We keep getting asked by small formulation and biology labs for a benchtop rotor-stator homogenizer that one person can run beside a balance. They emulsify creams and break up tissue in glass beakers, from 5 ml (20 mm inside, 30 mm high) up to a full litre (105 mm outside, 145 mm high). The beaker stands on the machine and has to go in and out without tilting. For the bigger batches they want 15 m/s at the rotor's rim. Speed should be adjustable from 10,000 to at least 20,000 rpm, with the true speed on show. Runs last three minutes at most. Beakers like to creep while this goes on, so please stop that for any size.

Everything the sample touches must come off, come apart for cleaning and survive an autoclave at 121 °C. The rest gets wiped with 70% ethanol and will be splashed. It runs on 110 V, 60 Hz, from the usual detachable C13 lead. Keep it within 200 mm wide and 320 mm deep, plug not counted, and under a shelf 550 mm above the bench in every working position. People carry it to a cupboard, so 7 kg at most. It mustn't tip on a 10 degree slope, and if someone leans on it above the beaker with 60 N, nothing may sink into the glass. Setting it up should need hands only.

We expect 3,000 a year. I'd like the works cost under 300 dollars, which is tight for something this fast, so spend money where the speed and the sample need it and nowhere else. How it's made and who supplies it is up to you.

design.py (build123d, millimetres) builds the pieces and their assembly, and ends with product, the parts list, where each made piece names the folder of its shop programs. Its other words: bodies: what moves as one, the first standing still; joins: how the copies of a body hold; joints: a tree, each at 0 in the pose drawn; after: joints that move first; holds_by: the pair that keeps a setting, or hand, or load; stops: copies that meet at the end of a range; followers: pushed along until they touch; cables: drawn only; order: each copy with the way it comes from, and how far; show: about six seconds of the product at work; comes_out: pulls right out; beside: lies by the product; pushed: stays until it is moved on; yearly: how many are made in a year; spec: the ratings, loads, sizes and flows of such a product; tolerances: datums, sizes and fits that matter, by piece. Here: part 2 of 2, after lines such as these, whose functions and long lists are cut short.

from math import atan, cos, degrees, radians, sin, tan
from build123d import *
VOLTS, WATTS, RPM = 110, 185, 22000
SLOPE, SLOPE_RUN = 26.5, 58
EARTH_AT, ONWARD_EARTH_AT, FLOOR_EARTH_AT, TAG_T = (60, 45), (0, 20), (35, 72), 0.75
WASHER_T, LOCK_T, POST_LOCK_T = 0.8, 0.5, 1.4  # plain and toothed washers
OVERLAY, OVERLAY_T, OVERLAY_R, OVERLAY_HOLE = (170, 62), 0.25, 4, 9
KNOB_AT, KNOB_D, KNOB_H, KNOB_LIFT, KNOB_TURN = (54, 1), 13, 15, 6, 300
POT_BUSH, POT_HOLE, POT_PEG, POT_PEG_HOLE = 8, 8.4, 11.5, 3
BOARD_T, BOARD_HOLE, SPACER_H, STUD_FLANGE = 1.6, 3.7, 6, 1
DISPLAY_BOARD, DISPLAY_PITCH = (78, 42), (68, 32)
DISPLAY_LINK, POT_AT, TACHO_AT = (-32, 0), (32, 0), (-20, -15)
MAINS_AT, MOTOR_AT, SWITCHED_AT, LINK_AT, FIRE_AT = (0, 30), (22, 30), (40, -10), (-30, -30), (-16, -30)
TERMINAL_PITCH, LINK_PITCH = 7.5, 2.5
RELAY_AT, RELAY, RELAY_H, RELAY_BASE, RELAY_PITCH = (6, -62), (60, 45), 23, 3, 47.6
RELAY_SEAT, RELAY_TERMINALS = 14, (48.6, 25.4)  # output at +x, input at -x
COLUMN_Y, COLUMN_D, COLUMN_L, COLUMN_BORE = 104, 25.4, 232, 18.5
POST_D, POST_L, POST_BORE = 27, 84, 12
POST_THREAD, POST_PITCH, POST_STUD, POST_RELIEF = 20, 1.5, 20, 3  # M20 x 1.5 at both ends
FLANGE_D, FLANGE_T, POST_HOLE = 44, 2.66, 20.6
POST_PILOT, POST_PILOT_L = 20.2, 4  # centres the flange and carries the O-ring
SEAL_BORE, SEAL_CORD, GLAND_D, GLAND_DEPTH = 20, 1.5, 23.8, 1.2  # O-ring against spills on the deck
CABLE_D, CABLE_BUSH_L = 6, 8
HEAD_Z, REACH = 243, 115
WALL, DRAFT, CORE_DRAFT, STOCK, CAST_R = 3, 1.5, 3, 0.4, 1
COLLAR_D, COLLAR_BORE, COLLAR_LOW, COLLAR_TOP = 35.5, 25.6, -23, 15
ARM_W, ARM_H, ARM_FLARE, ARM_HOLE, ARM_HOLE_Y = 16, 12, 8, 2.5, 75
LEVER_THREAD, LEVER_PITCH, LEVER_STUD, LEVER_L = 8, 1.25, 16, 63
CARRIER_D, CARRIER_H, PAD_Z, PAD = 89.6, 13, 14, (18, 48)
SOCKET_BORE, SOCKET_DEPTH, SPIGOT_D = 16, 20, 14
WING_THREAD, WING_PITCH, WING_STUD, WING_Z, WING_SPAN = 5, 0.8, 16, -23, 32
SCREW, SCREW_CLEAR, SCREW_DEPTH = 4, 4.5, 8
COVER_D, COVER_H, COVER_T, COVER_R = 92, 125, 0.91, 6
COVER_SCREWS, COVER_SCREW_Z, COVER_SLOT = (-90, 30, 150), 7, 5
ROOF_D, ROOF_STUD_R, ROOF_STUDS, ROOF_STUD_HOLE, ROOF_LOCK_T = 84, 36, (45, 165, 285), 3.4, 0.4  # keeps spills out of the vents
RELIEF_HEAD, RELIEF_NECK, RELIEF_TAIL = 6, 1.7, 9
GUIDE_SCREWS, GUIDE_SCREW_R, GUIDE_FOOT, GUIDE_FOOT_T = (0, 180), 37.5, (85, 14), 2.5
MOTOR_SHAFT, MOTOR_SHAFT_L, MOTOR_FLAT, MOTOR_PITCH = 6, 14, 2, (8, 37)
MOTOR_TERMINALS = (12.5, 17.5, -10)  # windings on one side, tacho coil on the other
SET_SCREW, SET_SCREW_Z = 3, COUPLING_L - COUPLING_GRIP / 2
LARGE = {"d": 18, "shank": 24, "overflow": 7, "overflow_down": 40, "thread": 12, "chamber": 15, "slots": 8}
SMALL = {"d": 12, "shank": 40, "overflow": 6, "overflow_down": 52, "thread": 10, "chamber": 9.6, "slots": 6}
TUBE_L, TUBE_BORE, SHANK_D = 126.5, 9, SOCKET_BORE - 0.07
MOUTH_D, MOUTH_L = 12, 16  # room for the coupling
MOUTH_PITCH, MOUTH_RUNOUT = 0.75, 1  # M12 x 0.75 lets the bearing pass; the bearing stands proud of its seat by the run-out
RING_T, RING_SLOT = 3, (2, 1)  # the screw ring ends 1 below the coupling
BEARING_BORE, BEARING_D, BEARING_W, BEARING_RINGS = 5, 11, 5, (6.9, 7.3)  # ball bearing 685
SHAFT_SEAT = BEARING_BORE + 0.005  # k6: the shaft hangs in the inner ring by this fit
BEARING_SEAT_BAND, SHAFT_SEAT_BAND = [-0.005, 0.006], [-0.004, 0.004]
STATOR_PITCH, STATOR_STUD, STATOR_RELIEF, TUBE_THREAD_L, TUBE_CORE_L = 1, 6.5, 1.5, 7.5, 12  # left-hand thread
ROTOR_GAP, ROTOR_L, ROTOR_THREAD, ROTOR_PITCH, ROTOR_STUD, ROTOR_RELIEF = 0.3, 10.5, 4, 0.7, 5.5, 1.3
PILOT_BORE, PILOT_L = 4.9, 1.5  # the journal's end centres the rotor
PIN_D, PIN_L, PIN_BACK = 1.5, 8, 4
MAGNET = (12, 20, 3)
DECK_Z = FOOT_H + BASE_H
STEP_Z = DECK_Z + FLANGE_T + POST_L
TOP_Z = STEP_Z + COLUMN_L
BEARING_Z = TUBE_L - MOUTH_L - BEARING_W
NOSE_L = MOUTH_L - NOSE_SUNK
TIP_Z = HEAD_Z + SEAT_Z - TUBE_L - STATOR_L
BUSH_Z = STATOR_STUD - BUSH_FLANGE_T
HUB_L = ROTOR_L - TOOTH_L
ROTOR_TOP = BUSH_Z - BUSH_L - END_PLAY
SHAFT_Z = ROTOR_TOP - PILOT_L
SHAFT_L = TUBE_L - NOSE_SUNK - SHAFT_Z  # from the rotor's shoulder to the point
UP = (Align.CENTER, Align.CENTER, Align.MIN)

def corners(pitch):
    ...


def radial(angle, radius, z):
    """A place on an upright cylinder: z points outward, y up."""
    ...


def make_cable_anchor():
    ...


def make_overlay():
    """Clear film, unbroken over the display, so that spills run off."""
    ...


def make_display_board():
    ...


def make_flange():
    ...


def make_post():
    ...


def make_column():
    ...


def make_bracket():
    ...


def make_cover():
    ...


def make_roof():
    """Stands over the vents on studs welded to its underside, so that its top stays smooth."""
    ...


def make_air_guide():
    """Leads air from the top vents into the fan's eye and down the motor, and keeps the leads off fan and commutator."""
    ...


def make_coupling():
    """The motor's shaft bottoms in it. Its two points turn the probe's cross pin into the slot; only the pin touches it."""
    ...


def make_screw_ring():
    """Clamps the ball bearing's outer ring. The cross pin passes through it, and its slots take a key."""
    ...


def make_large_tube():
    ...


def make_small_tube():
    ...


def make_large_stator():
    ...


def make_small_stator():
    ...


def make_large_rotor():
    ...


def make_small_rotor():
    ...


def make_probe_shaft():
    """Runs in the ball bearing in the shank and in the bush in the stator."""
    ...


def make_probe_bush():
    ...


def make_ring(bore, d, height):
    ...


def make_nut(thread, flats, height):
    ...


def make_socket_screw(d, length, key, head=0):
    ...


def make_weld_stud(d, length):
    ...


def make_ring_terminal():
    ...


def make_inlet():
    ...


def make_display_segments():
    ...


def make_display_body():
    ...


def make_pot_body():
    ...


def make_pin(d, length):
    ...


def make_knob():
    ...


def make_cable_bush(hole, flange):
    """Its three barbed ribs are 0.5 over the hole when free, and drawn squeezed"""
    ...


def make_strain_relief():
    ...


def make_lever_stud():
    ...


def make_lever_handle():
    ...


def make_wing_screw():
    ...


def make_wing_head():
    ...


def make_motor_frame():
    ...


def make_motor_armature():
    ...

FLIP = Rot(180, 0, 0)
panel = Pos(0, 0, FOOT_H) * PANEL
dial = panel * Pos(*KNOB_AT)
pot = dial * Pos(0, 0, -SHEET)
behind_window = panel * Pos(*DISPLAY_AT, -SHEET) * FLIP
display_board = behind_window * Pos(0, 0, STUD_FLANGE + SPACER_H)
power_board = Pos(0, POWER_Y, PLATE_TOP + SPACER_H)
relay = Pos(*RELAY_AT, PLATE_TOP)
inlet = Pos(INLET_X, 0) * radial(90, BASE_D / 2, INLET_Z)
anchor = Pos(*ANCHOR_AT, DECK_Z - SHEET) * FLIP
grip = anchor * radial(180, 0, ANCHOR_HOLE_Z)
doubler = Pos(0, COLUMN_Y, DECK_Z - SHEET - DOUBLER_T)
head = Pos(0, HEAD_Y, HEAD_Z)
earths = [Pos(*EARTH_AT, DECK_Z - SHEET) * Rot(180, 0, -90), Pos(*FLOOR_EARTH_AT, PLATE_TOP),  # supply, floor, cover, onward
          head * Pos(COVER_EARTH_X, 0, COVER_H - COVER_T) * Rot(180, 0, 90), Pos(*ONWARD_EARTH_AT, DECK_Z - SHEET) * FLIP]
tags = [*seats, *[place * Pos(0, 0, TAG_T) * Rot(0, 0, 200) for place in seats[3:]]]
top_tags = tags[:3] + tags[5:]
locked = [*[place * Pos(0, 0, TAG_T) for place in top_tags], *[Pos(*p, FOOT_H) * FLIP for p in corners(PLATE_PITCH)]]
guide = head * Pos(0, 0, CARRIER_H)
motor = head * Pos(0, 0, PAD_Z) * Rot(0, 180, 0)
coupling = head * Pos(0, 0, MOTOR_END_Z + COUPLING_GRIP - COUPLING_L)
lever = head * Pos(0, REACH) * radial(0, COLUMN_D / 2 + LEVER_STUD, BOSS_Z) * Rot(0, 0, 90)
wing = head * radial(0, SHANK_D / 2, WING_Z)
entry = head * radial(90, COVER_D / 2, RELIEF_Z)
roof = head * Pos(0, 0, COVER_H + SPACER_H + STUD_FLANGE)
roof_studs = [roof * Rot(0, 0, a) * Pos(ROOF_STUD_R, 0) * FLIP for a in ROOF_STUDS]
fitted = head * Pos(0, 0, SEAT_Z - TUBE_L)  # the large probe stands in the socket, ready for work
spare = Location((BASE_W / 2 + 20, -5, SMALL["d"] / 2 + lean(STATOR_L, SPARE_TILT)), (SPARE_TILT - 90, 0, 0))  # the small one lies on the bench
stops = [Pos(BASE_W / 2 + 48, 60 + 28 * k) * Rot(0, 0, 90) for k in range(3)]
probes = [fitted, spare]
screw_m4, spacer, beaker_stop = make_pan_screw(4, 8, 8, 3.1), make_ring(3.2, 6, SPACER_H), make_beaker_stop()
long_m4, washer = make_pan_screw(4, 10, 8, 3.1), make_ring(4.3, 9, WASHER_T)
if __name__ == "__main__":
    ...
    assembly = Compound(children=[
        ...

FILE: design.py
        panel * make_overlay(),  # Overlay-1
        display_board * make_display_board(),  # Display board-1
        display_board * FLIP * make_display_body(),  # Display-1
        display_board * FLIP * make_display_segments(),  # LED segments-1
        *[behind_window * Pos(*p) * make_weld_stud(3, 16) for p in corners(DISPLAY_PITCH)],  # Board stud
        *[display_board * Pos(*p, -SPACER_H) * spacer for p in corners(DISPLAY_PITCH)],  # Spacer
        *[display_board * Pos(*p, BOARD_T) * make_nut(3, 5.5, 4) for p in corners(DISPLAY_PITCH)],  # Board nut
        pot * make_pot_body(),  # Potentiometer-1
        dial * Pos(0, 0, KNOB_LIFT - 9.4) * make_pin(6, 21.4),  # Potentiometer shaft-1
        dial * Pos(0, 0, OVERLAY_T) * make_ring(8.2, 14, 0.5),  # Panel washer-1
        dial * Pos(0, 0, OVERLAY_T + 0.5) * make_nut(POT_BUSH, 11, 2),  # Panel nut-1
        dial * Pos(0, 0, KNOB_LIFT) * make_knob(),  # Knob-1
        inlet * make_inlet(),  # Mains inlet-1
        *[place * make_weld_stud(4, 10) for place in earths],  # Earth stud
        *[place * Pos(0, 0, STUD_FLANGE) * washer for place in earths],  # Earth washer
        *[place * make_ring_terminal() for place in tags],  # Earth terminal
        *[place * make_ring(4.3, 8, LOCK_T) for place in locked],  # Toothed washer
        *[place * Pos(0, 0, TAG_T + LOCK_T) * make_nut(4, 7, 3.2) for place in top_tags[:-1]],  # Earth nut
        tags[-1] * Pos(0, 0, TAG_T + LOCK_T) * screw_m4,  # Earth screw-1
        anchor * make_cable_anchor(),  # Cable anchor-1
        Pos(0, COLUMN_Y, DECK_Z + GLAND_DEPTH / 2) * Torus((SEAL_BORE + SEAL_CORD) / 2, SEAL_CORD / 2),  # O-ring-1
        Pos(0, COLUMN_Y, DECK_Z) * make_flange(),  # Flange-1
        Pos(0, COLUMN_Y, DECK_Z + FLANGE_T) * make_post(),  # Post-1
        doubler * FLIP * make_ring(21, 33, POST_LOCK_T),  # Post washer-1
        doubler * FLIP * Pos(0, 0, POST_LOCK_T) * make_nut(POST_THREAD, 30, 10),  # Post nut-1
        Pos(0, COLUMN_Y, STEP_Z - POST_L - POST_STUD) * FLIP * make_cable_bush(POST_BORE, 16),  # Post bush-1
        Pos(0, COLUMN_Y, STEP_Z + POST_STUD) * make_cable_bush(POST_BORE, 16),  # Post bush-2
        Pos(0, COLUMN_Y, STEP_Z) * make_column(),  # Column-1
        Pos(0, COLUMN_Y, TOP_Z) * make_cable_bush(COLUMN_BORE, 24),  # Cable bush-1
        head * make_bracket(),  # Bracket-1
        lever * make_lever_stud(),  # Lever stud-1
        lever * make_lever_handle(),  # Lever handle-1
        wing * make_wing_screw(),  # Wing screw-1
        wing * Pos(0, 0, WING_STUD) * make_wing_head(),  # Wing head-1
        motor * make_motor_frame(),  # Motor-1
        motor * make_motor_armature(),  # Motor armature-1
        *[head * Pos(*p, CARRIER_H - WALL) * FLIP * make_socket_screw(4, 12, 3, 7) for p in corners(MOTOR_PITCH)],  # Motor screw
        coupling * make_coupling(),  # Coupling-1
        coupling * radial(0, MOTOR_FLAT + 4, SET_SCREW_Z) * make_socket_screw(SET_SCREW, 4, 1.5),  # Set screw-1
        guide * make_air_guide(),  # Air guide-1
        *[guide * Rot(0, 0, a) * Pos(GUIDE_SCREW_R, 0, GUIDE_FOOT_T) * long_m4 for a in GUIDE_SCREWS],  # Guide screw
        head * make_cover(),  # Cover-1
        roof * make_roof(),  # Roof-1
        *[place * make_weld_stud(3, 16) for place in roof_studs],  # Board stud
        *[place * Pos(0, 0, STUD_FLANGE) * spacer for place in roof_studs],  # Spacer
        *[place * Pos(0, 0, STUD_FLANGE + SPACER_H + COVER_T) * make_ring(3.2, 6, ROOF_LOCK_T) for place in roof_studs],  # Roof washer
        *[place * Pos(0, 0, STUD_FLANGE + SPACER_H + COVER_T + ROOF_LOCK_T) * make_nut(3, 5.5, 4) for place in roof_studs],  # Board nut
        *[place * make_strain_relief() for place in (entry, grip)],  # Strain relief
        *[head * radial(a, COVER_D / 2, COVER_SCREW_Z) * washer for a in COVER_SCREWS],  # Cover washer
        *[head * radial(a, COVER_D / 2 + WASHER_T, COVER_SCREW_Z) * screw_m4 for a in COVER_SCREWS],  # Cover screw
        fitted * make_large_tube(),  # Large tube-1
        fitted * make_large_stator(),  # Large stator-1
        fitted * Pos(0, 0, ROTOR_TOP) * make_large_rotor(),  # Large rotor-1
        spare * make_small_tube(),  # Small tube-1
        spare * make_small_stator(),  # Small stator-1
        spare * Pos(0, 0, ROTOR_TOP) * make_small_rotor(),  # Small rotor-1
        *[place * Pos(0, 0, SHAFT_Z) * make_probe_shaft() for place in probes],  # Probe shaft
        *[place * Pos(0, 0, BUSH_Z) * make_probe_bush() for place in probes],  # Probe bush
        *[place * Pos(0, 0, BEARING_Z) * make_ring(BEARING_BORE, BEARING_RINGS[0], BEARING_W) for place in probes],  # Bearing inner ring
        *[place * Pos(0, 0, BEARING_Z) * make_ring(BEARING_RINGS[1], BEARING_D, BEARING_W) for place in probes],  # Bearing outer ring
        *[place * Pos(0, 0, BEARING_Z + BEARING_W) * make_screw_ring() for place in probes],  # Screw ring
        *[place * radial(90, -PIN_L / 2, SHAFT_Z + SHAFT_L - PIN_BACK) * make_pin(PIN_D, PIN_L) for place in probes],  # Cross pin
        *[place * beaker_stop for place in stops],  # Beaker stop
        *[place * Box(*MAGNET, align=UP) for place in stops],  # Magnet
    ])


def copies(name, last, first=1):
    return [f"{name}-{k}" for k in range(first, last + 1)]


def at(place, x=0, y=0, z=0):
    return list((place * Pos(x, y, z)).position)


def thread(male, d, pitch, start, end):
    return {"male": male, "d": d, "pitch": pitch, "from": list(start), "to": list(end)}


def tapped(place, d, pitch, depth):
    return thread(False, d, pitch, at(place), at(place, z=-depth))


def made(folder, material, finish, *threads):
    return {"folder": folder, "material": material, "finish": finish, "threads": list(threads)}


def bought(name, material, finish, grams, *threads):
    return {"bought": name, "material": material, "finish": finish, "grams": grams, "threads": list(threads)}


def wire(colour, *points, body="base", d=1.8):
    return {"d": d, "finish": f"{colour} plastic", "through": [[body, p, way] for p, way in points]}


def terminal(place, side, pitch=TERMINAL_PITCH, angle=0):
    """Where a wire meets a terminal of the power board."""
    return at(power_board * Pos(*place) * Rot(0, 0, angle), side * pitch / 2, 0, BOARD_T + 3)


def relay_terminal(end, side):
    return at(relay, end * (RELAY[0] / 2 - 2), side * RELAY_TERMINALS[1] / 2, RELAY_SEAT + 2)


def header(place, x=0, y=0):
    """Where a wire meets a connector of the display board, so many pins from its middle."""
    return at(display_board, place[0] + x * LINK_PITCH, place[1] + y * LINK_PITCH, BOARD_T + 1)


def tag(k):
    """Where a wire enters an earth terminal."""
    return at(tags[k], 17, 0, 1.65)


def round_guide(angle, radius, z, way):
    """A point of a lead that winds down between air guide and cover."""
    place = head * Rot(0, 0, angle)
    return at(place, radius, 0, z), list(place.y_axis.direction * way - Vector(0, 0, 0.5))


def slack(side, radius, sweep):
    """A lead's loop, long enough to lift the cover off."""
    steps = [(0.3, 100, 1), (0.65, 90, 1), (1, 66, 0), (0.65, 40, -1), (0.35, 26, -1)]
    return [round_guide(90 - side * sweep * part, radius, z, -side * way) for part, z, way in steps]


def earth_steps(k, way, travel, *more):
    return [put(name, way, travel) for name in (f"Earth washer-{k}", f"Earth terminal-{k}", *more, f"Toothed washer-{k}", f"Earth nut-{k}")]


def put(names, way, travel):
    return {"put": names if isinstance(names, list) else [names], "from": way, "travel": travel}


def group(name, first, *steps):
    return {"group": name, "steps": [{"put": first}, *steps]}


def probe_steps(size, k):
    below = [-c for c in AXES[k]]
    return [
        group(f"{size} spindle", [f"Probe shaft-{k}"], put([f"Bearing inner ring-{k}", f"Bearing outer ring-{k}"], AXES[k], 25),
              put(f"Cross pin-{k}", ACROSS[k], 12)),
        group(f"{size} crown", [f"{size} stator-1"], put(f"Probe bush-{k}", AXES[k], 12)),
        group(f"{size} probe", [f"{size} tube-1"], put(f"@{size} spindle", AXES[k], 140), put(f"Screw ring-{k}", AXES[k], 25),
              put(f"@{size} crown", below, 20),
              put(f"{size} rotor-1", below, 16))]


PX, NX, PY, NY, PZ, NZ = [1, 0, 0], [-1, 0, 0], [0, 1, 0], [0, -1, 0], [0, 0, 1], [0, 0, -1]
OUT = [0, -sin(radians(SLOPE)), cos(radians(SLOPE))]
IN = [-c for c in OUT]
AXES = {1: PZ, 2: list(spare.z_axis.direction)}
ACROSS = {1: PY, 2: list(spare.y_axis.direction)}
LOWEST, HIGHEST = DECK_Z - TIP_Z, TOP_Z - HEAD_Z - COLLAR_TOP
PULL_OUT = SOCKET_DEPTH + 10  # clear of the socket
SHEATH_LOW, SHEATH_TOP = at(grip, z=-10), at(entry, z=-10)
UNSCREW, ROTOR_OFF = 360 * STATOR_STUD / STATOR_PITCH, 360 * (PILOT_L + ROTOR_STUD) / ROTOR_PITCH
PROBE_OUT = {"clamp": 180, "lift.slide": 60, "lock": 720, "probe.slide": PULL_OUT}
STAINLESS, WHITE = "stainless steel 316", "#f1f1f3 paint"
MOTOR = "universal motor 110 V, 185 W, 22000 rpm, 54 x 25 stator, shaft 6, with fan, tacho coil and thermal cut-out, clockwise from the fan end"
LEVER = "indexing clamp handle, orange, M8 x 16 stud, long collar, 63 mm flat arm"
WING = "wing knob screw M5 x 16, 32 mm nylon head"
POT = "rotary potentiometer 24 mm, 10k linear, splined shaft, M8, with mains switch 250 V 3 A, 50 N mm"
SSR = "solid state relay 10 A, random turn-on, 24 to 380 V AC, control 3 to 32 V DC"
BEARING = "BEARING 685 ZZ, 5 x 11 x 5, radial clearance MC6, PFPE grease"
LEDS = "LED display, four digits, 0.56 inch, red, common cathode"

product = {
    "name": "Benchtop high-speed homogenizer",
    "yearly": 3000,
    "pieces": {
        "Shell": made("shell", "steel DC01", WHITE),
        "Doubler": made("doubler", "mild steel S235", WHITE),
        "Rail": made("rail", "steel DC01", WHITE),
        "Cable anchor": made("cable_anchor", "steel DC01", WHITE),
        "Bottom plate": made("bottom_plate", "mild steel S235", "zinc steel"),
        "Overlay": made("overlay", "PET", "clear"),  # printed opaque from behind, except over the display
        "Display board": made("display_board", "FR4", "green plastic"),
        "Power board": made("power_board", "FR4", "green plastic"),
        "Flange": made("flange", "mild steel S235", "chrome"),
        "Post": made("post", "mild steel S235", "chrome",
                     thread(True, POST_THREAD, POST_PITCH, (0, 0, -POST_PILOT_L - POST_RELIEF), (0, 0, -POST_STUD)),
                     thread(True, POST_THREAD, POST_PITCH, (0, 0, POST_L + POST_RELIEF), (0, 0, POST_L + POST_STUD))),
        "Column": made("column", "mild steel S235", "chrome", tapped(FLIP, POST_THREAD, POST_PITCH, POST_STUD + POST_RELIEF)),
        "Bracket": made("bracket", "aluminium A380", "aluminium"),
        "Cover": made("cover", "steel DC01", WHITE),
        "Air guide": made("air_guide", "PA6-GF30 V0", "black plastic"),
        "Coupling": made("coupling", "stainless steel 303", "stainless steel"),
        # the thread between tube and stator is cut left-handed; listed without its hand
        **{f"{name} tube": made(f"{name.lower()}_tube", STAINLESS, "stainless steel",
                                tapped(FLIP, size["thread"], STATOR_PITCH, TUBE_THREAD_L),
                                tapped(Pos(0, 0, TUBE_L), MOUTH_D, MOUTH_PITCH, MOUTH_L))
           for name, size in (("Large", LARGE), ("Small", SMALL))},
        **{f"{name} stator": made(f"{name.lower()}_stator", STAINLESS, "stainless steel",
                                  thread(True, size["thread"], STATOR_PITCH, (0, 0, STATOR_RELIEF), (0, 0, STATOR_STUD)))
           for name, size in (("Large", LARGE), ("Small", SMALL))},
        **{f"{name} rotor": made(f"{name.lower()}_rotor", STAINLESS, "stainless steel",
                                 tapped(Pos(0, 0, -PILOT_L), ROTOR_THREAD, ROTOR_PITCH, HUB_L - PILOT_L))
           for name in ("Large", "Small")},
        "Probe shaft": made("probe_shaft", STAINLESS, "stainless steel",
                            thread(True, ROTOR_THREAD, ROTOR_PITCH, (0, 0, -ROTOR_RELIEF), (0, 0, -ROTOR_STUD))),
        "Probe bush": made("probe_bush", "PTFE", "white plastic"),
        "Screw ring": made("screw_ring", STAINLESS, "stainless steel", thread(True, MOUTH_D, MOUTH_PITCH, (0, 0, RING_T), (0, 0, 0))),
        "Roof": made("roof", "steel DC01", WHITE),
        "Roof washer": bought("toothed lock washer M3, DIN 6797", "spring steel", "zinc steel", 0.06),  # earths the roof; teeth not drawn
        "Beaker stop": made("beaker_stop", "ABS", "black plastic"),
        "Magnet": bought("neodymium block magnet 20 x 12 x 3, N35, nickel plated", "neodymium", "nickel", 5.4),
        # the insulated terminals of motor and potentiometer are drawn as one with their cases
        "Motor": bought(MOTOR, "steel", "grey steel", 330, *[tapped(Pos(*p), SCREW, 0.7, 10) for p in corners(MOTOR_PITCH)]),
        "Motor armature": bought(MOTOR, "steel", "copper", 200),
        "Lever stud": bought(LEVER, "mild steel", "blackened steel", 22, thread(True, LEVER_THREAD, LEVER_PITCH, (0, 0, 0), (0, 0, -LEVER_STUD))),
        "Lever handle": bought(LEVER, "zinc die casting", "#ee6a45 paint", 58),
        "Wing screw": bought(WING, "steel", "zinc steel", 3, thread(True, WING_THREAD, WING_PITCH, (0, 0, WING_STUD), (0, 0, 0))),
        "Wing head": bought(WING, "PA6", "black plastic", 3),
        "Potentiometer": bought(POT, "steel", "zinc steel", 22, thread(True, POT_BUSH, 0.75, (0, 0, 0), (0, 0, 8))),
        "Potentiometer shaft": bought(POT, "aluminium", "aluminium", 2),
        "Panel washer": bought("panel washer 8.2 x 14 x 0.5", "steel", "nickel", 0.4),
        "Panel nut": bought("thin panel nut M8x0.75, hexagon 11, 2 thick, brass", "brass", "nickel", 1, tapped(FLIP, POT_BUSH, 0.75, 2)),
        "Knob": bought("control knob for shaft 6 mm knurled 18T, 13 x 15, black", "abs", "black plastic", 1.7),
        "Display": bought(LEDS, "PBT", "#4b4d58 plastic", 7),
        "LED segments": bought(LEDS, "epoxy", "#b9b4bd plastic", 1),
        "Relay base": bought(SSR, "aluminium", "aluminium", 20.5),  # on thermal paste
        "Relay body": bought(SSR, "PBT-GF30 V0", "white plastic", 75),
        "Relay terminals": bought(SSR, "brass, nickel plated", "nickel", 7.6),
        # the fuse in its drawer and the detachable cord are not drawn
        "Mains inlet": bought("IEC appliance inlet C14, 10 A, with fuse 5 x 20 T2.5A, snap-in, 1.5 mm panel", "pa6", "black plastic", 17),
        "Foot": bought("rubber foot 20 x 12, screw hole M4, steel washer moulded in", "rubber", "black rubber", 4),
        "Cable bush": bought("ribbed push-in cable bushing for an 18.5 mm hole, bore 15", "LDPE", "black plastic", 0.9),
        "Post bush": bought("ribbed push-in cable bushing for a 12 mm hole, bore 8.5", "LDPE", "black plastic", 0.5),
        "Strain relief": bought("strain relief bushing, hole 11.1 x 10, round cord 6", "pa6", "black plastic", 1.2),
        "Earth terminal": bought("insulated earth ring tag M4, for 0.75 mm2", "copper, tinned", "tin", 0.6),
        "Toothed washer": bought("toothed lock washer M4, DIN 6797", "spring steel", "zinc steel", 0.1),  # teeth not drawn
        "Post washer": bought("toothed lock washer M20, DIN 6797", "spring steel", "zinc steel", 4),  # teeth not drawn
        "Earth stud": bought("weld stud M4 x 10, ISO 13918 PT, steel 4.8, copper plated", "mild steel S235", "copper", 1,
                             thread(True, 4, 0.7, (0, 0, 2), (0, 0, 10))),
        "Board stud": bought("weld stud M3 x 16, ISO 13918 PT, steel 4.8, copper plated", "mild steel S235", "copper", 0.8,
                             thread(True, 3, 0.5, (0, 0, 2), (0, 0, 16))),
        "Spacer": bought("round spacer M3 x 6, bore 3.2, outside 6, nylon", "pa6", "white plastic", 0.15),
        **{name: {"bought": size} for name, size in {
            "Clinch nut": "CLINCH M4", "Plate screw": "ISO7045 M4x10", "Foot screw": "ISO7045 M4x8", "Board screw": "ISO7045 M3x12",
            "Board nut": "ISO10511 M3", "Earth nut": "ISO4032 M4", "Earth screw": "ISO7045 M4x8", "Earth washer": "ISO7089 M4",
            "Post nut": "ISO4035 M20x1.5", "Motor screw": "ISO4762 M4x12", "Set screw": "ISO4026 M3x4", "Cover washer": "ISO7089 M4",
            "Cover screw": "ISO7045 M4x8", "Guide screw": "ISO7045 M4x10", "Relay screw": "ISO7045 M4x8", "O-ring": "ORING 20x1.5"}.items()},
        # its wide clearance allows for the tight seat on the shaft, and its grease for the autoclave
        **{f"Bearing {ring} ring": {"bought": BEARING, "material": "stainless steel 440C", "finish": "stainless steel"} for ring in ("inner", "outer")},
        # the pin is 0.2 over its hole when free, and drawn solid as fitted
        "Cross pin": bought("coiled spring pin ISO 8750 1.5 x 8, stainless", "stainless steel", "stainless steel", 0.07),
    },
    "tolerances": {
        "Probe shaft": {"features": [{"at": [SHAFT_SEAT / 2, 0, SHAFT_L - NOSE_L - BEARING_W / 2], "size": SHAFT_SEAT_BAND, "ra": 0.8}]},
        **{f"{size} tube": {"features": [{"at": [0, 0, BEARING_Z + BEARING_W / 2], "size": BEARING_SEAT_BAND}]} for size in ("Large", "Small")},
    },
    "bodies": {
        "base": ["Shell-1"],
        "head": ["Bracket-1", "Motor-1", "Air guide-1", "Cover-1", "Strain relief-1", "Earth stud-3", "Earth washer-3", "Earth nut-3", "Earth screw-1",
                 "Earth terminal-3", "Earth terminal-5", "Earth terminal-7", "Toothed washer-3", "Toothed washer-5", *copies("Guide screw", 2),
                 *copies("Motor screw", 4), *copies("Cover screw", 3), *copies("Cover washer", 3),
                 "Roof-1", *copies("Board stud", 7, 5), *copies("Spacer", 11, 9), *copies("Roof washer", 3), *copies("Board nut", 7, 5)],
        "lever": ["Lever stud-1", "Lever handle-1"],  # the handle can also be lifted and reset on its stud
        "wing": ["Wing screw-1", "Wing head-1"],
        "armature": ["Motor armature-1", "Coupling-1", "Set screw-1"],
        "probe": ["Large tube-1", "Bearing outer ring-1", "Screw ring-1"],
        "crown": ["Large stator-1", "Probe bush-1"],
        "spindle": ["Probe shaft-1", "Bearing inner ring-1", "Cross pin-1"],
        "rotor": ["Large rotor-1"],
        "knob": ["Potentiometer shaft-1", "Knob-1"],
    },
    # thread locker on the column and on the set, motor, guide, cover, relay and board screws is not listed
    "joins": [
        *[[name, "Shell-1", "weld"]  # spot and stud welds
          for name in ("Doubler-1", "Cable anchor-1", *copies("Rail", 2), *copies("Board stud", 4), "Earth stud-1", "Earth stud-4")],
        ["Earth stud-2", "Bottom plate-1", "weld"], ["Earth stud-3", "Cover-1", "weld"],
        *[[name, "Roof-1", "weld"] for name in copies("Board stud", 7, 5)],
        *[[f"Clinch nut-{k}", f"Rail-{rail}", "press"] for k, rail in enumerate((1, 2, 2, 1), 1)],
        ["Overlay-1", "Shell-1", "glue"], ["Mains inlet-1", "Shell-1", "snap"], ["Display-1", "Display board-1", "solder"],
        ["Knob-1", "Potentiometer shaft-1", "press"],
        ["Cable bush-1", "Column-1", "press"], *[[name, "Post-1", "press"] for name in copies("Post bush", 2)],
        ["Strain relief-1", "Cover-1", "snap"], ["Strain relief-2", "Cable anchor-1", "snap"],
        *[[*pair, "press"] for size, k in (("Large", 1), ("Small", 2))
          for pair in ((f"Cross pin-{k}", f"Probe shaft-{k}"), (f"Probe bush-{k}", f"{size} stator-1"),
                       (f"Bearing inner ring-{k}", f"Probe shaft-{k}"))],
        *[[f"Magnet-{k}", f"Beaker stop-{k}", "glue"] for k in (1, 2, 3)],
    ],
    "joints": [
        {"name": "clamp", "type": "screw", "on": "head", "moves": "lever", "at": at(lever), "axis": PX, "pitch": LEVER_PITCH, "range": [0, 12 * 360],
         "comes_out": True},
        # no stop limits the swing, only the cable's twist; lifted off the column, the head stays on its cable;
        # without a probe it goes on down to the post
        {"name": "lift", "type": "turn-slide", "on": "base", "moves": "head", "at": at(head, y=REACH), "axis": PZ, "range": [LOWEST, HIGHEST],
         "after": {"clamp": 180}, "holds_by": ["Lever stud-1", "Column-1"], "comes_out": True},
        {"name": "lock", "type": "screw", "on": "head", "moves": "wing", "at": at(wing), "axis": PX, "pitch": WING_PITCH, "range": [0, 11 * 360],
         "comes_out": True},
        {"name": "probe", "type": "turn-slide", "on": "head", "moves": "probe", "at": at(head, z=WING_Z), "axis": NZ, "range": [0, PULL_OUT],
         "after": {"clamp": 180, "lift.slide": 60, "lock": 720}, "holds_by": ["Wing screw-1", "Large tube-1"], "comes_out": True},
        {"name": "strip", "type": "screw", "on": "probe", "moves": "crown", "at": at(fitted), "axis": PZ, "pitch": -STATOR_PITCH, "range": [0, UNSCREW],
         "after": {**PROBE_OUT, "rotor thread": ROTOR_OFF}, "comes_out": True},
        {"name": "motor", "type": "hinge", "on": "head", "moves": "armature", "at": at(motor), "axis": NZ},
        {"name": "rotor", "type": "hinge", "on": "probe", "moves": "spindle", "at": at(fitted, z=BEARING_Z), "axis": NZ},
        {"name": "rotor thread", "type": "screw", "on": "spindle", "moves": "rotor", "at": at(fitted, z=SHAFT_Z), "axis": NZ, "pitch": ROTOR_PITCH,
         "range": [0, ROTOR_OFF], "after": PROBE_OUT, "comes_out": True},  # running tightens it on its shoulder
        {"name": "speed", "type": "hinge", "on": "base", "moves": "knob", "at": at(dial), "axis": IN, "range": [0, KNOB_TURN],
         "holds_by": ["Potentiometer shaft-1", "Potentiometer-1"]},
    ],
    "followers": [{"joint": "rotor", "between": ["Cross pin-1", "Coupling-1"], "pushed": True}],
    "stops": [
        {"joint": "clamp", "at": 0, "between": ["Lever stud-1", "Column-1"]},
        {"joint": "lift.slide", "at": LOWEST, "between": ["Large stator-1", "Shell-1"]},
        {"joint": "lock", "at": 0, "between": ["Wing screw-1", "Large tube-1"]},
        {"joint": "probe.slide", "at": 0, "between": ["Large tube-1", "Bracket-1"]},
        {"joint": "strip", "at": 0, "between": ["Large stator-1", "Large tube-1"]},
        {"joint": "rotor thread", "at": 0, "between": ["Large rotor-1", "Probe shaft-1"]},
    ],
    "cables": [
        {"d": CABLE_D, "finish": "black rubber", "through": [  # five cores of 0.5 mm2, 300/500 V, up the column to the head
            ["base", SHEATH_LOW, NX], ["base", at(grip, z=RELIEF_HEAD), NX],
            ["base", [-68, COLUMN_Y - 28, 40], PY], ["base", [-55, COLUMN_Y + 16, 36], PX],  # slack that the head draws up the column
            ["base", [-20, COLUMN_Y + 2, 27], PX], ["base", [0, COLUMN_Y, 46], PZ], ["base", [0, COLUMN_Y, STEP_Z + POST_STUD], PZ],
            ["base", [0, COLUMN_Y - 1, TOP_Z - 25], PZ], ["base", [0, COLUMN_Y - 4, TOP_Z], [0, -0.2, 1]],
            ["base", [0, COLUMN_Y - 20, TOP_Z + 12], NY],
            ["head", at(entry, 0, 26, 23), [0, -0.65, -0.75]], ["head", at(entry, z=RELIEF_HEAD), NY], ["head", SHEATH_TOP, NY]]},
        wire("brown", (at(inlet, -7, 3, -31), NY), ([62, -50, 36], NY), (at(pot, 5, 0, -23), NY)),  # fuse to switch
        wire("brown", (at(pot, -5, 0, -23), PY), ([56, 20, 45], PY), ([20, 58, 40], NX), (terminal(MAINS_AT, 1), NY)),
        # leads to the bottom plate have loops, so that it folds open about its right edge for wiring
        wire("blue", (at(inlet, 7, 3, -31), NY), ([50, 38, 35], NY), ([42, 30, 35], NX), ([34, 38, 35], PY), ([12, 66, 38], NX),
             (terminal(MAINS_AT, -1), NY)),
        wire("green", (at(inlet, 0, 7, -31), NY), (tag(0), NY)),  # the supply's earth has its stud to itself
        wire("green", (tag(3), PX), ([64, 30, 50], PY), ([68, 60, 30], PY), (tag(1), NX)),  # shell to floor
        wire("green", (SHEATH_LOW, PX), ([4, 46, 54], NY), ([-25, 35, 52], NX), ([-76, 26, 54], NY), (tag(5), PX)),  # the slackest core
        wire("green", (SHEATH_TOP, PX), *slack(1, 40, 150), (tag(4), NX), body="head"),  # cable to bracket
        wire("green", (tag(2), NY), *[round_guide(angle, 39, z, -1) for angle, z in ((-55, 100), (-105, 76), (-155, 52), (-200, 28))],
             (tag(6), PX), body="head"),  # cover to bracket
        *[wire(colour, (terminal(MOTOR_AT, side), PY), ([24 + 3 * side, 48, 38], PZ), ([21, 4 - side, 49 + side], NX), ([8, 48, 49 + side], PY),
               (SHEATH_LOW, NX)) for colour, side in (("brown", -1), ("blue", 1))],
        *[wire("blue", (terminal(SWITCHED_AT, side, angle=90), PX), ([54 + 2 * side, -35, 28], NY), (relay_terminal(1, -side), NX)) for side in (-1, 1)],
        *[wire(colour, (terminal(FIRE_AT, side, LINK_PITCH), PZ), ([-30 + 2 * side, -38, 35], [-0.6, -0.8, 0]), (relay_terminal(-1, side), PX), d=1.2)
          for colour, side in (("orange", -1), ("black", 1))],
        *[wire("grey", (SHEATH_LOW, PX), ([-8 + 2 * k, 30, 47], NY), ([-35 + 2 * k, -50, 44], NY), (header(TACHO_AT, x=k), OUT)) for k in (-0.5, 0.5)],
        *[wire(colour, (SHEATH_TOP, [side, 0, 0]), *slack(side, 36 + k, 135),
               (at(motor * Pos(-side * MOTOR_TERMINALS[0], *MOTOR_TERMINALS[1:]), 2 * k, 2.5, 2), NY), body="head")
          for colour, side, k in (("brown", -1, -1), ("blue", -1, 1), ("grey", 1, -1), ("grey", 1, 1))],
        *[wire("white", (at(pot, 7.5 * k, 20, -5), IN), (header(POT_AT, y=k), OUT), d=1.2) for k in (-1, 0, 1)],
        *[wire(colour, (terminal(LINK_AT, 2 * k, LINK_PITCH), PZ), ([-34 + 2 * k, -12, 45], PY), ([-50, 28 + 2 * k, 45], NX),
               ([-62 - 2 * k, -50, 32], NY), (header(DISPLAY_LINK, y=k), OUT), d=1.2)
          for colour, k in (("red", -1.5), ("black", -0.5), ("yellow", 0.5), ("orange", 1.5))],
    ],

    "order": [
        {"put": ["Shell-1"]},
        put(copies("Board stud", 4), IN, 70), put(["Earth stud-1", "Earth stud-4"], NZ, 60), put("Doubler-1", NZ, 60), put("Cable anchor-1", NZ, 60),
        group("left rail", ["Rail-1"], put(["Clinch nut-1", "Clinch nut-4"], PZ, 20)), put("@left rail", NZ, 30),
        group("right rail", ["Rail-2"], put(["Clinch nut-2", "Clinch nut-3"], PZ, 20)), put("@right rail", NZ, 30),
        put("Overlay-1", OUT, 10),
        group("readout", ["Display board-1"], put(["Display-1", "LED segments-1"], OUT, 10)),
        put(copies("Spacer", 8, 5), IN, 70), put("@readout", IN, 70), put(copies("Board nut", 4), IN, 70),
        put(["Potentiometer-1", "Potentiometer shaft-1"], IN, 80),
        put("Panel washer-1", OUT, 25), put("Panel nut-1", OUT, 25), put("Knob-1", OUT, 20),
        *earth_steps(1, NZ, 60), *earth_steps(4, NZ, 60, "Earth terminal-6"),
        put("O-ring-1", PZ, 10), put("Flange-1", PZ, 10), put("Post-1", PZ, 30), put("Post washer-1", NZ, 60), put("Post nut-1", NZ, 60),
        put("Post bush-1", NZ, 50), put("Post bush-2", PZ, 15), put("Mains inlet-1", PY, 40), put("Column-1", PZ, 30),
        group("drive", ["Motor-1", "Motor armature-1"], put("Coupling-1", NZ, 20), put("Set screw-1", PX, 10)),
        group("roof", ["Roof-1"], put(copies("Board stud", 7, 5), NZ, 20)),
        group("hood", ["Cover-1"], put("Earth stud-3", NZ, 130), put("Strain relief-1", PY, 15), *earth_steps(3, NZ, 130),
              put(copies("Spacer", 11, 9), PZ, 20), put("@roof", PZ, 25), put(copies("Roof washer", 3), NZ, 130),
              put(copies("Board nut", 7, 5), NZ, 130)),
        *probe_steps("Large", 1),
        group("head", ["Bracket-1"], *[put(name, PZ, 15) for name in ("Earth terminal-5", "Earth terminal-7", "Toothed washer-5", "Earth screw-1")],
              put("@drive", PZ, 35), put(copies("Motor screw", 4), NZ, 60),
              put("Air guide-1", PZ, 105), put(copies("Guide screw", 2), PZ, 125), put("@hood", PZ, 130),
              *[put(f"{name}-{k}", [cos(radians(a)), sin(radians(a)), 0], 15)
                for k, a in enumerate(COVER_SCREWS, 1) for name in ("Cover washer", "Cover screw")],
              put("@Large probe", NZ, 35), put(["Wing screw-1", "Wing head-1"], PX, 40)),
        put("@head", PZ, 180), put(["Lever stud-1", "Lever handle-1"], PX, 25), put("Cable bush-1", PZ, 15), put("Strain relief-2", NX, 15),
        group("floor", ["Bottom plate-1"], put("Earth stud-2", PZ, 15), *earth_steps(2, PZ, 15),
              put(copies("Spacer", 4), PZ, 10), put("Power board-1", PZ, 10), put(copies("Board screw", 4), PZ, 40),
              put(["Relay base-1", "Relay body-1", "Relay terminals-1"], PZ, 30), put(copies("Relay screw", 2), PZ, 40),
              put(copies("Foot", 4), NZ, 10), put(copies("Foot screw", 4), NZ, 20)),
        put("@floor", NZ, 50), put(copies("Toothed washer", 9, 6), NZ, 20), put(copies("Plate screw", 4), NZ, 20),
        *probe_steps("Small", 2), put("@Small probe", PZ, 20),
        *[step for k in (1, 2, 3) for step in (group(f"stop {k}", [f"Beaker stop-{k}"], put(f"Magnet-{k}", NZ, 8)), put(f"@stop {k}", PZ, 20))],
    ],
    "beside": ["Small tube-1", "Small stator-1", "Small rotor-1", "Probe shaft-2", "Probe bush-2", "Cross pin-2",
               "Bearing inner ring-2", "Bearing outer ring-2", "Screw ring-2", *copies("Beaker stop", 3), *copies("Magnet", 3)],
    "show": [
        {"move": {"clamp": 180}, "seconds": 0.6}, {"move": {"lift.slide": 80}, "seconds": 1}, {"move": {"lift.slide": LOWEST + 5}, "seconds": 1.2},
        {"move": {"clamp": 0}, "seconds": 0.6}, {"move": {"speed": 240}, "seconds": 0.8}, {"light": True, "seconds": 0.3},
        {"move": {"motor": 2880}, "seconds": 2, "steady": True},
    ],
    "spec": {
        "size": [None, None, 387], "grams": 5700, "volts": VOLTS, "watts": WATTS, "rpm": RPM,
        "wetted": [*[f"{size} {name}-1" for size in ("Large", "Small") for name in ("tube", "stator", "rotor")],
                   *copies("Probe shaft", 2), *copies("Probe bush", 2)],
        "meets": ["water", "ethanol", "autoclave"], "range_c": [10, 121],  # probes only; the drive works at 10 to 45 C
        "loads": [{"on": "Bracket-1", "newtons": 60, "way": NZ, "at": at(head)}, {"joint": "motor", "newton_metres": 0.08}],
        "acts": [
            {"act": "loosen the clamp lever", "joint": "clamp", "from": 0, "to": 180, "grip": "Lever handle-1", "at": at(lever, 55, 0, 37),
             "hold": "Cover-1", "by": [["Lever stud-1", "Column-1"]], "curve": [[0, 2400], [15, 900], [30, 40], [180, 20]], "source": "usual value"},
            {"act": "raise the head", "joint": "lift.slide", "from": 0, "to": 100, "grip": "Bracket-1", "at": at(head, 0, 80, ARM_H / 2),
             "hold": "Shell-1", "by": [["Bracket-1", "Column-1"]], "curve": [[0, 0], [1, 27], [5, 25], [100, 25]], "source": "worked"},
            {"act": "back out the wing screw", "joint": "lock", "from": 0, "to": 720, "grip": "Wing head-1", "at": at(wing, 0, 0, WING_STUD + 6),
             "hold": "Large tube-1", "by": [["Wing screw-1", "Large tube-1"]], "curve": [[0, 500], [20, 10], [720, 5]], "source": "usual value"},
            {"act": "pull the probe out", "joint": "probe.slide", "from": 0, "to": PULL_OUT, "grip": "Large tube-1", "at": at(fitted, z=60),
             "hold": "Cover-1", "by": [["Large tube-1", "Bracket-1"]], "curve": [[0, -1.5], [SOCKET_DEPTH, -2], [PULL_OUT, -2.2]], "source": "worked"},
            {"act": "unscrew the stator for cleaning", "joint": "strip", "from": 0, "to": UNSCREW, "grip": "Large stator-1",
             "at": at(fitted, z=-4), "hold": "Large tube-1", "by": [["Large stator-1", "Large tube-1"]], "curve": [[0, 300], [10, 10], [UNSCREW, 5]],
             "source": "usual value"},
            {"act": "screw the stator in", "joint": "strip", "from": UNSCREW, "to": 0, "grip": "Large stator-1", "at": at(fitted, z=-4),
             "hold": "Large tube-1", "by": [["Large stator-1", "Large tube-1"]], "curve": [[UNSCREW, 5], [10, 10], [0, 400]], "source": "usual value"},
            {"act": "push the probe in", "joint": "probe.slide", "from": PULL_OUT, "to": 0, "grip": "Large tube-1", "at": at(fitted, z=60),
             "hold": "Cover-1", "by": [["Large tube-1", "Bracket-1"], ["Cross pin-1", "Coupling-1"]],
             "curve": [[PULL_OUT, 2.2], [SOCKET_DEPTH, 2.5], [5, 4], [0, 3]], "source": "worked"},
            {"act": "tighten the wing screw", "joint": "lock", "from": 720, "to": 0, "grip": "Wing head-1", "at": at(wing, 0, 0, WING_STUD + 6),
             "hold": "Large tube-1", "by": [["Wing screw-1", "Large tube-1"]], "curve": [[720, 5], [20, 10], [0, 600]], "source": "usual value"},
            # with the lever eased the collar is free: the hand carries the head by its cover, close to its centre of mass
            {"act": "lower the head", "joint": "lift.slide", "from": 100, "to": LOWEST + 5, "grip": "Cover-1", "at": at(head, z=COVER_H / 4),
             "hold": "Shell-1", "by": [["Bracket-1", "Column-1"]], "curve": [[100, -13], [LOWEST + 5, -13]], "source": "worked"},
            {"act": "tighten the clamp lever", "joint": "clamp", "from": 180, "to": 0, "grip": "Lever handle-1", "at": at(lever, 55, 0, 37),
             "hold": "Cover-1", "by": [["Lever stud-1", "Column-1"]], "curve": [[180, 20], [30, 40], [15, 1200], [0, 3000]], "source": "usual value"},
            {"act": "switch on and set the speed", "joint": "speed", "from": 0, "to": KNOB_TURN, "grip": "Knob-1", "at": at(dial, z=14),
             "hold": "Shell-1", "by": ["Potentiometer-1"], "curve": [[0, 0], [15, 50], [30, 12], [KNOB_TURN, 12]], "source": "usual value"},
            {"act": "switch off", "joint": "speed", "from": KNOB_TURN, "to": 0, "grip": "Knob-1", "at": at(dial, z=14),
             "hold": "Shell-1", "by": ["Potentiometer-1"], "curve": [[KNOB_TURN, 12], [30, 12], [15, 50], [0, 0]], "source": "usual value"},
        ],
    },
}
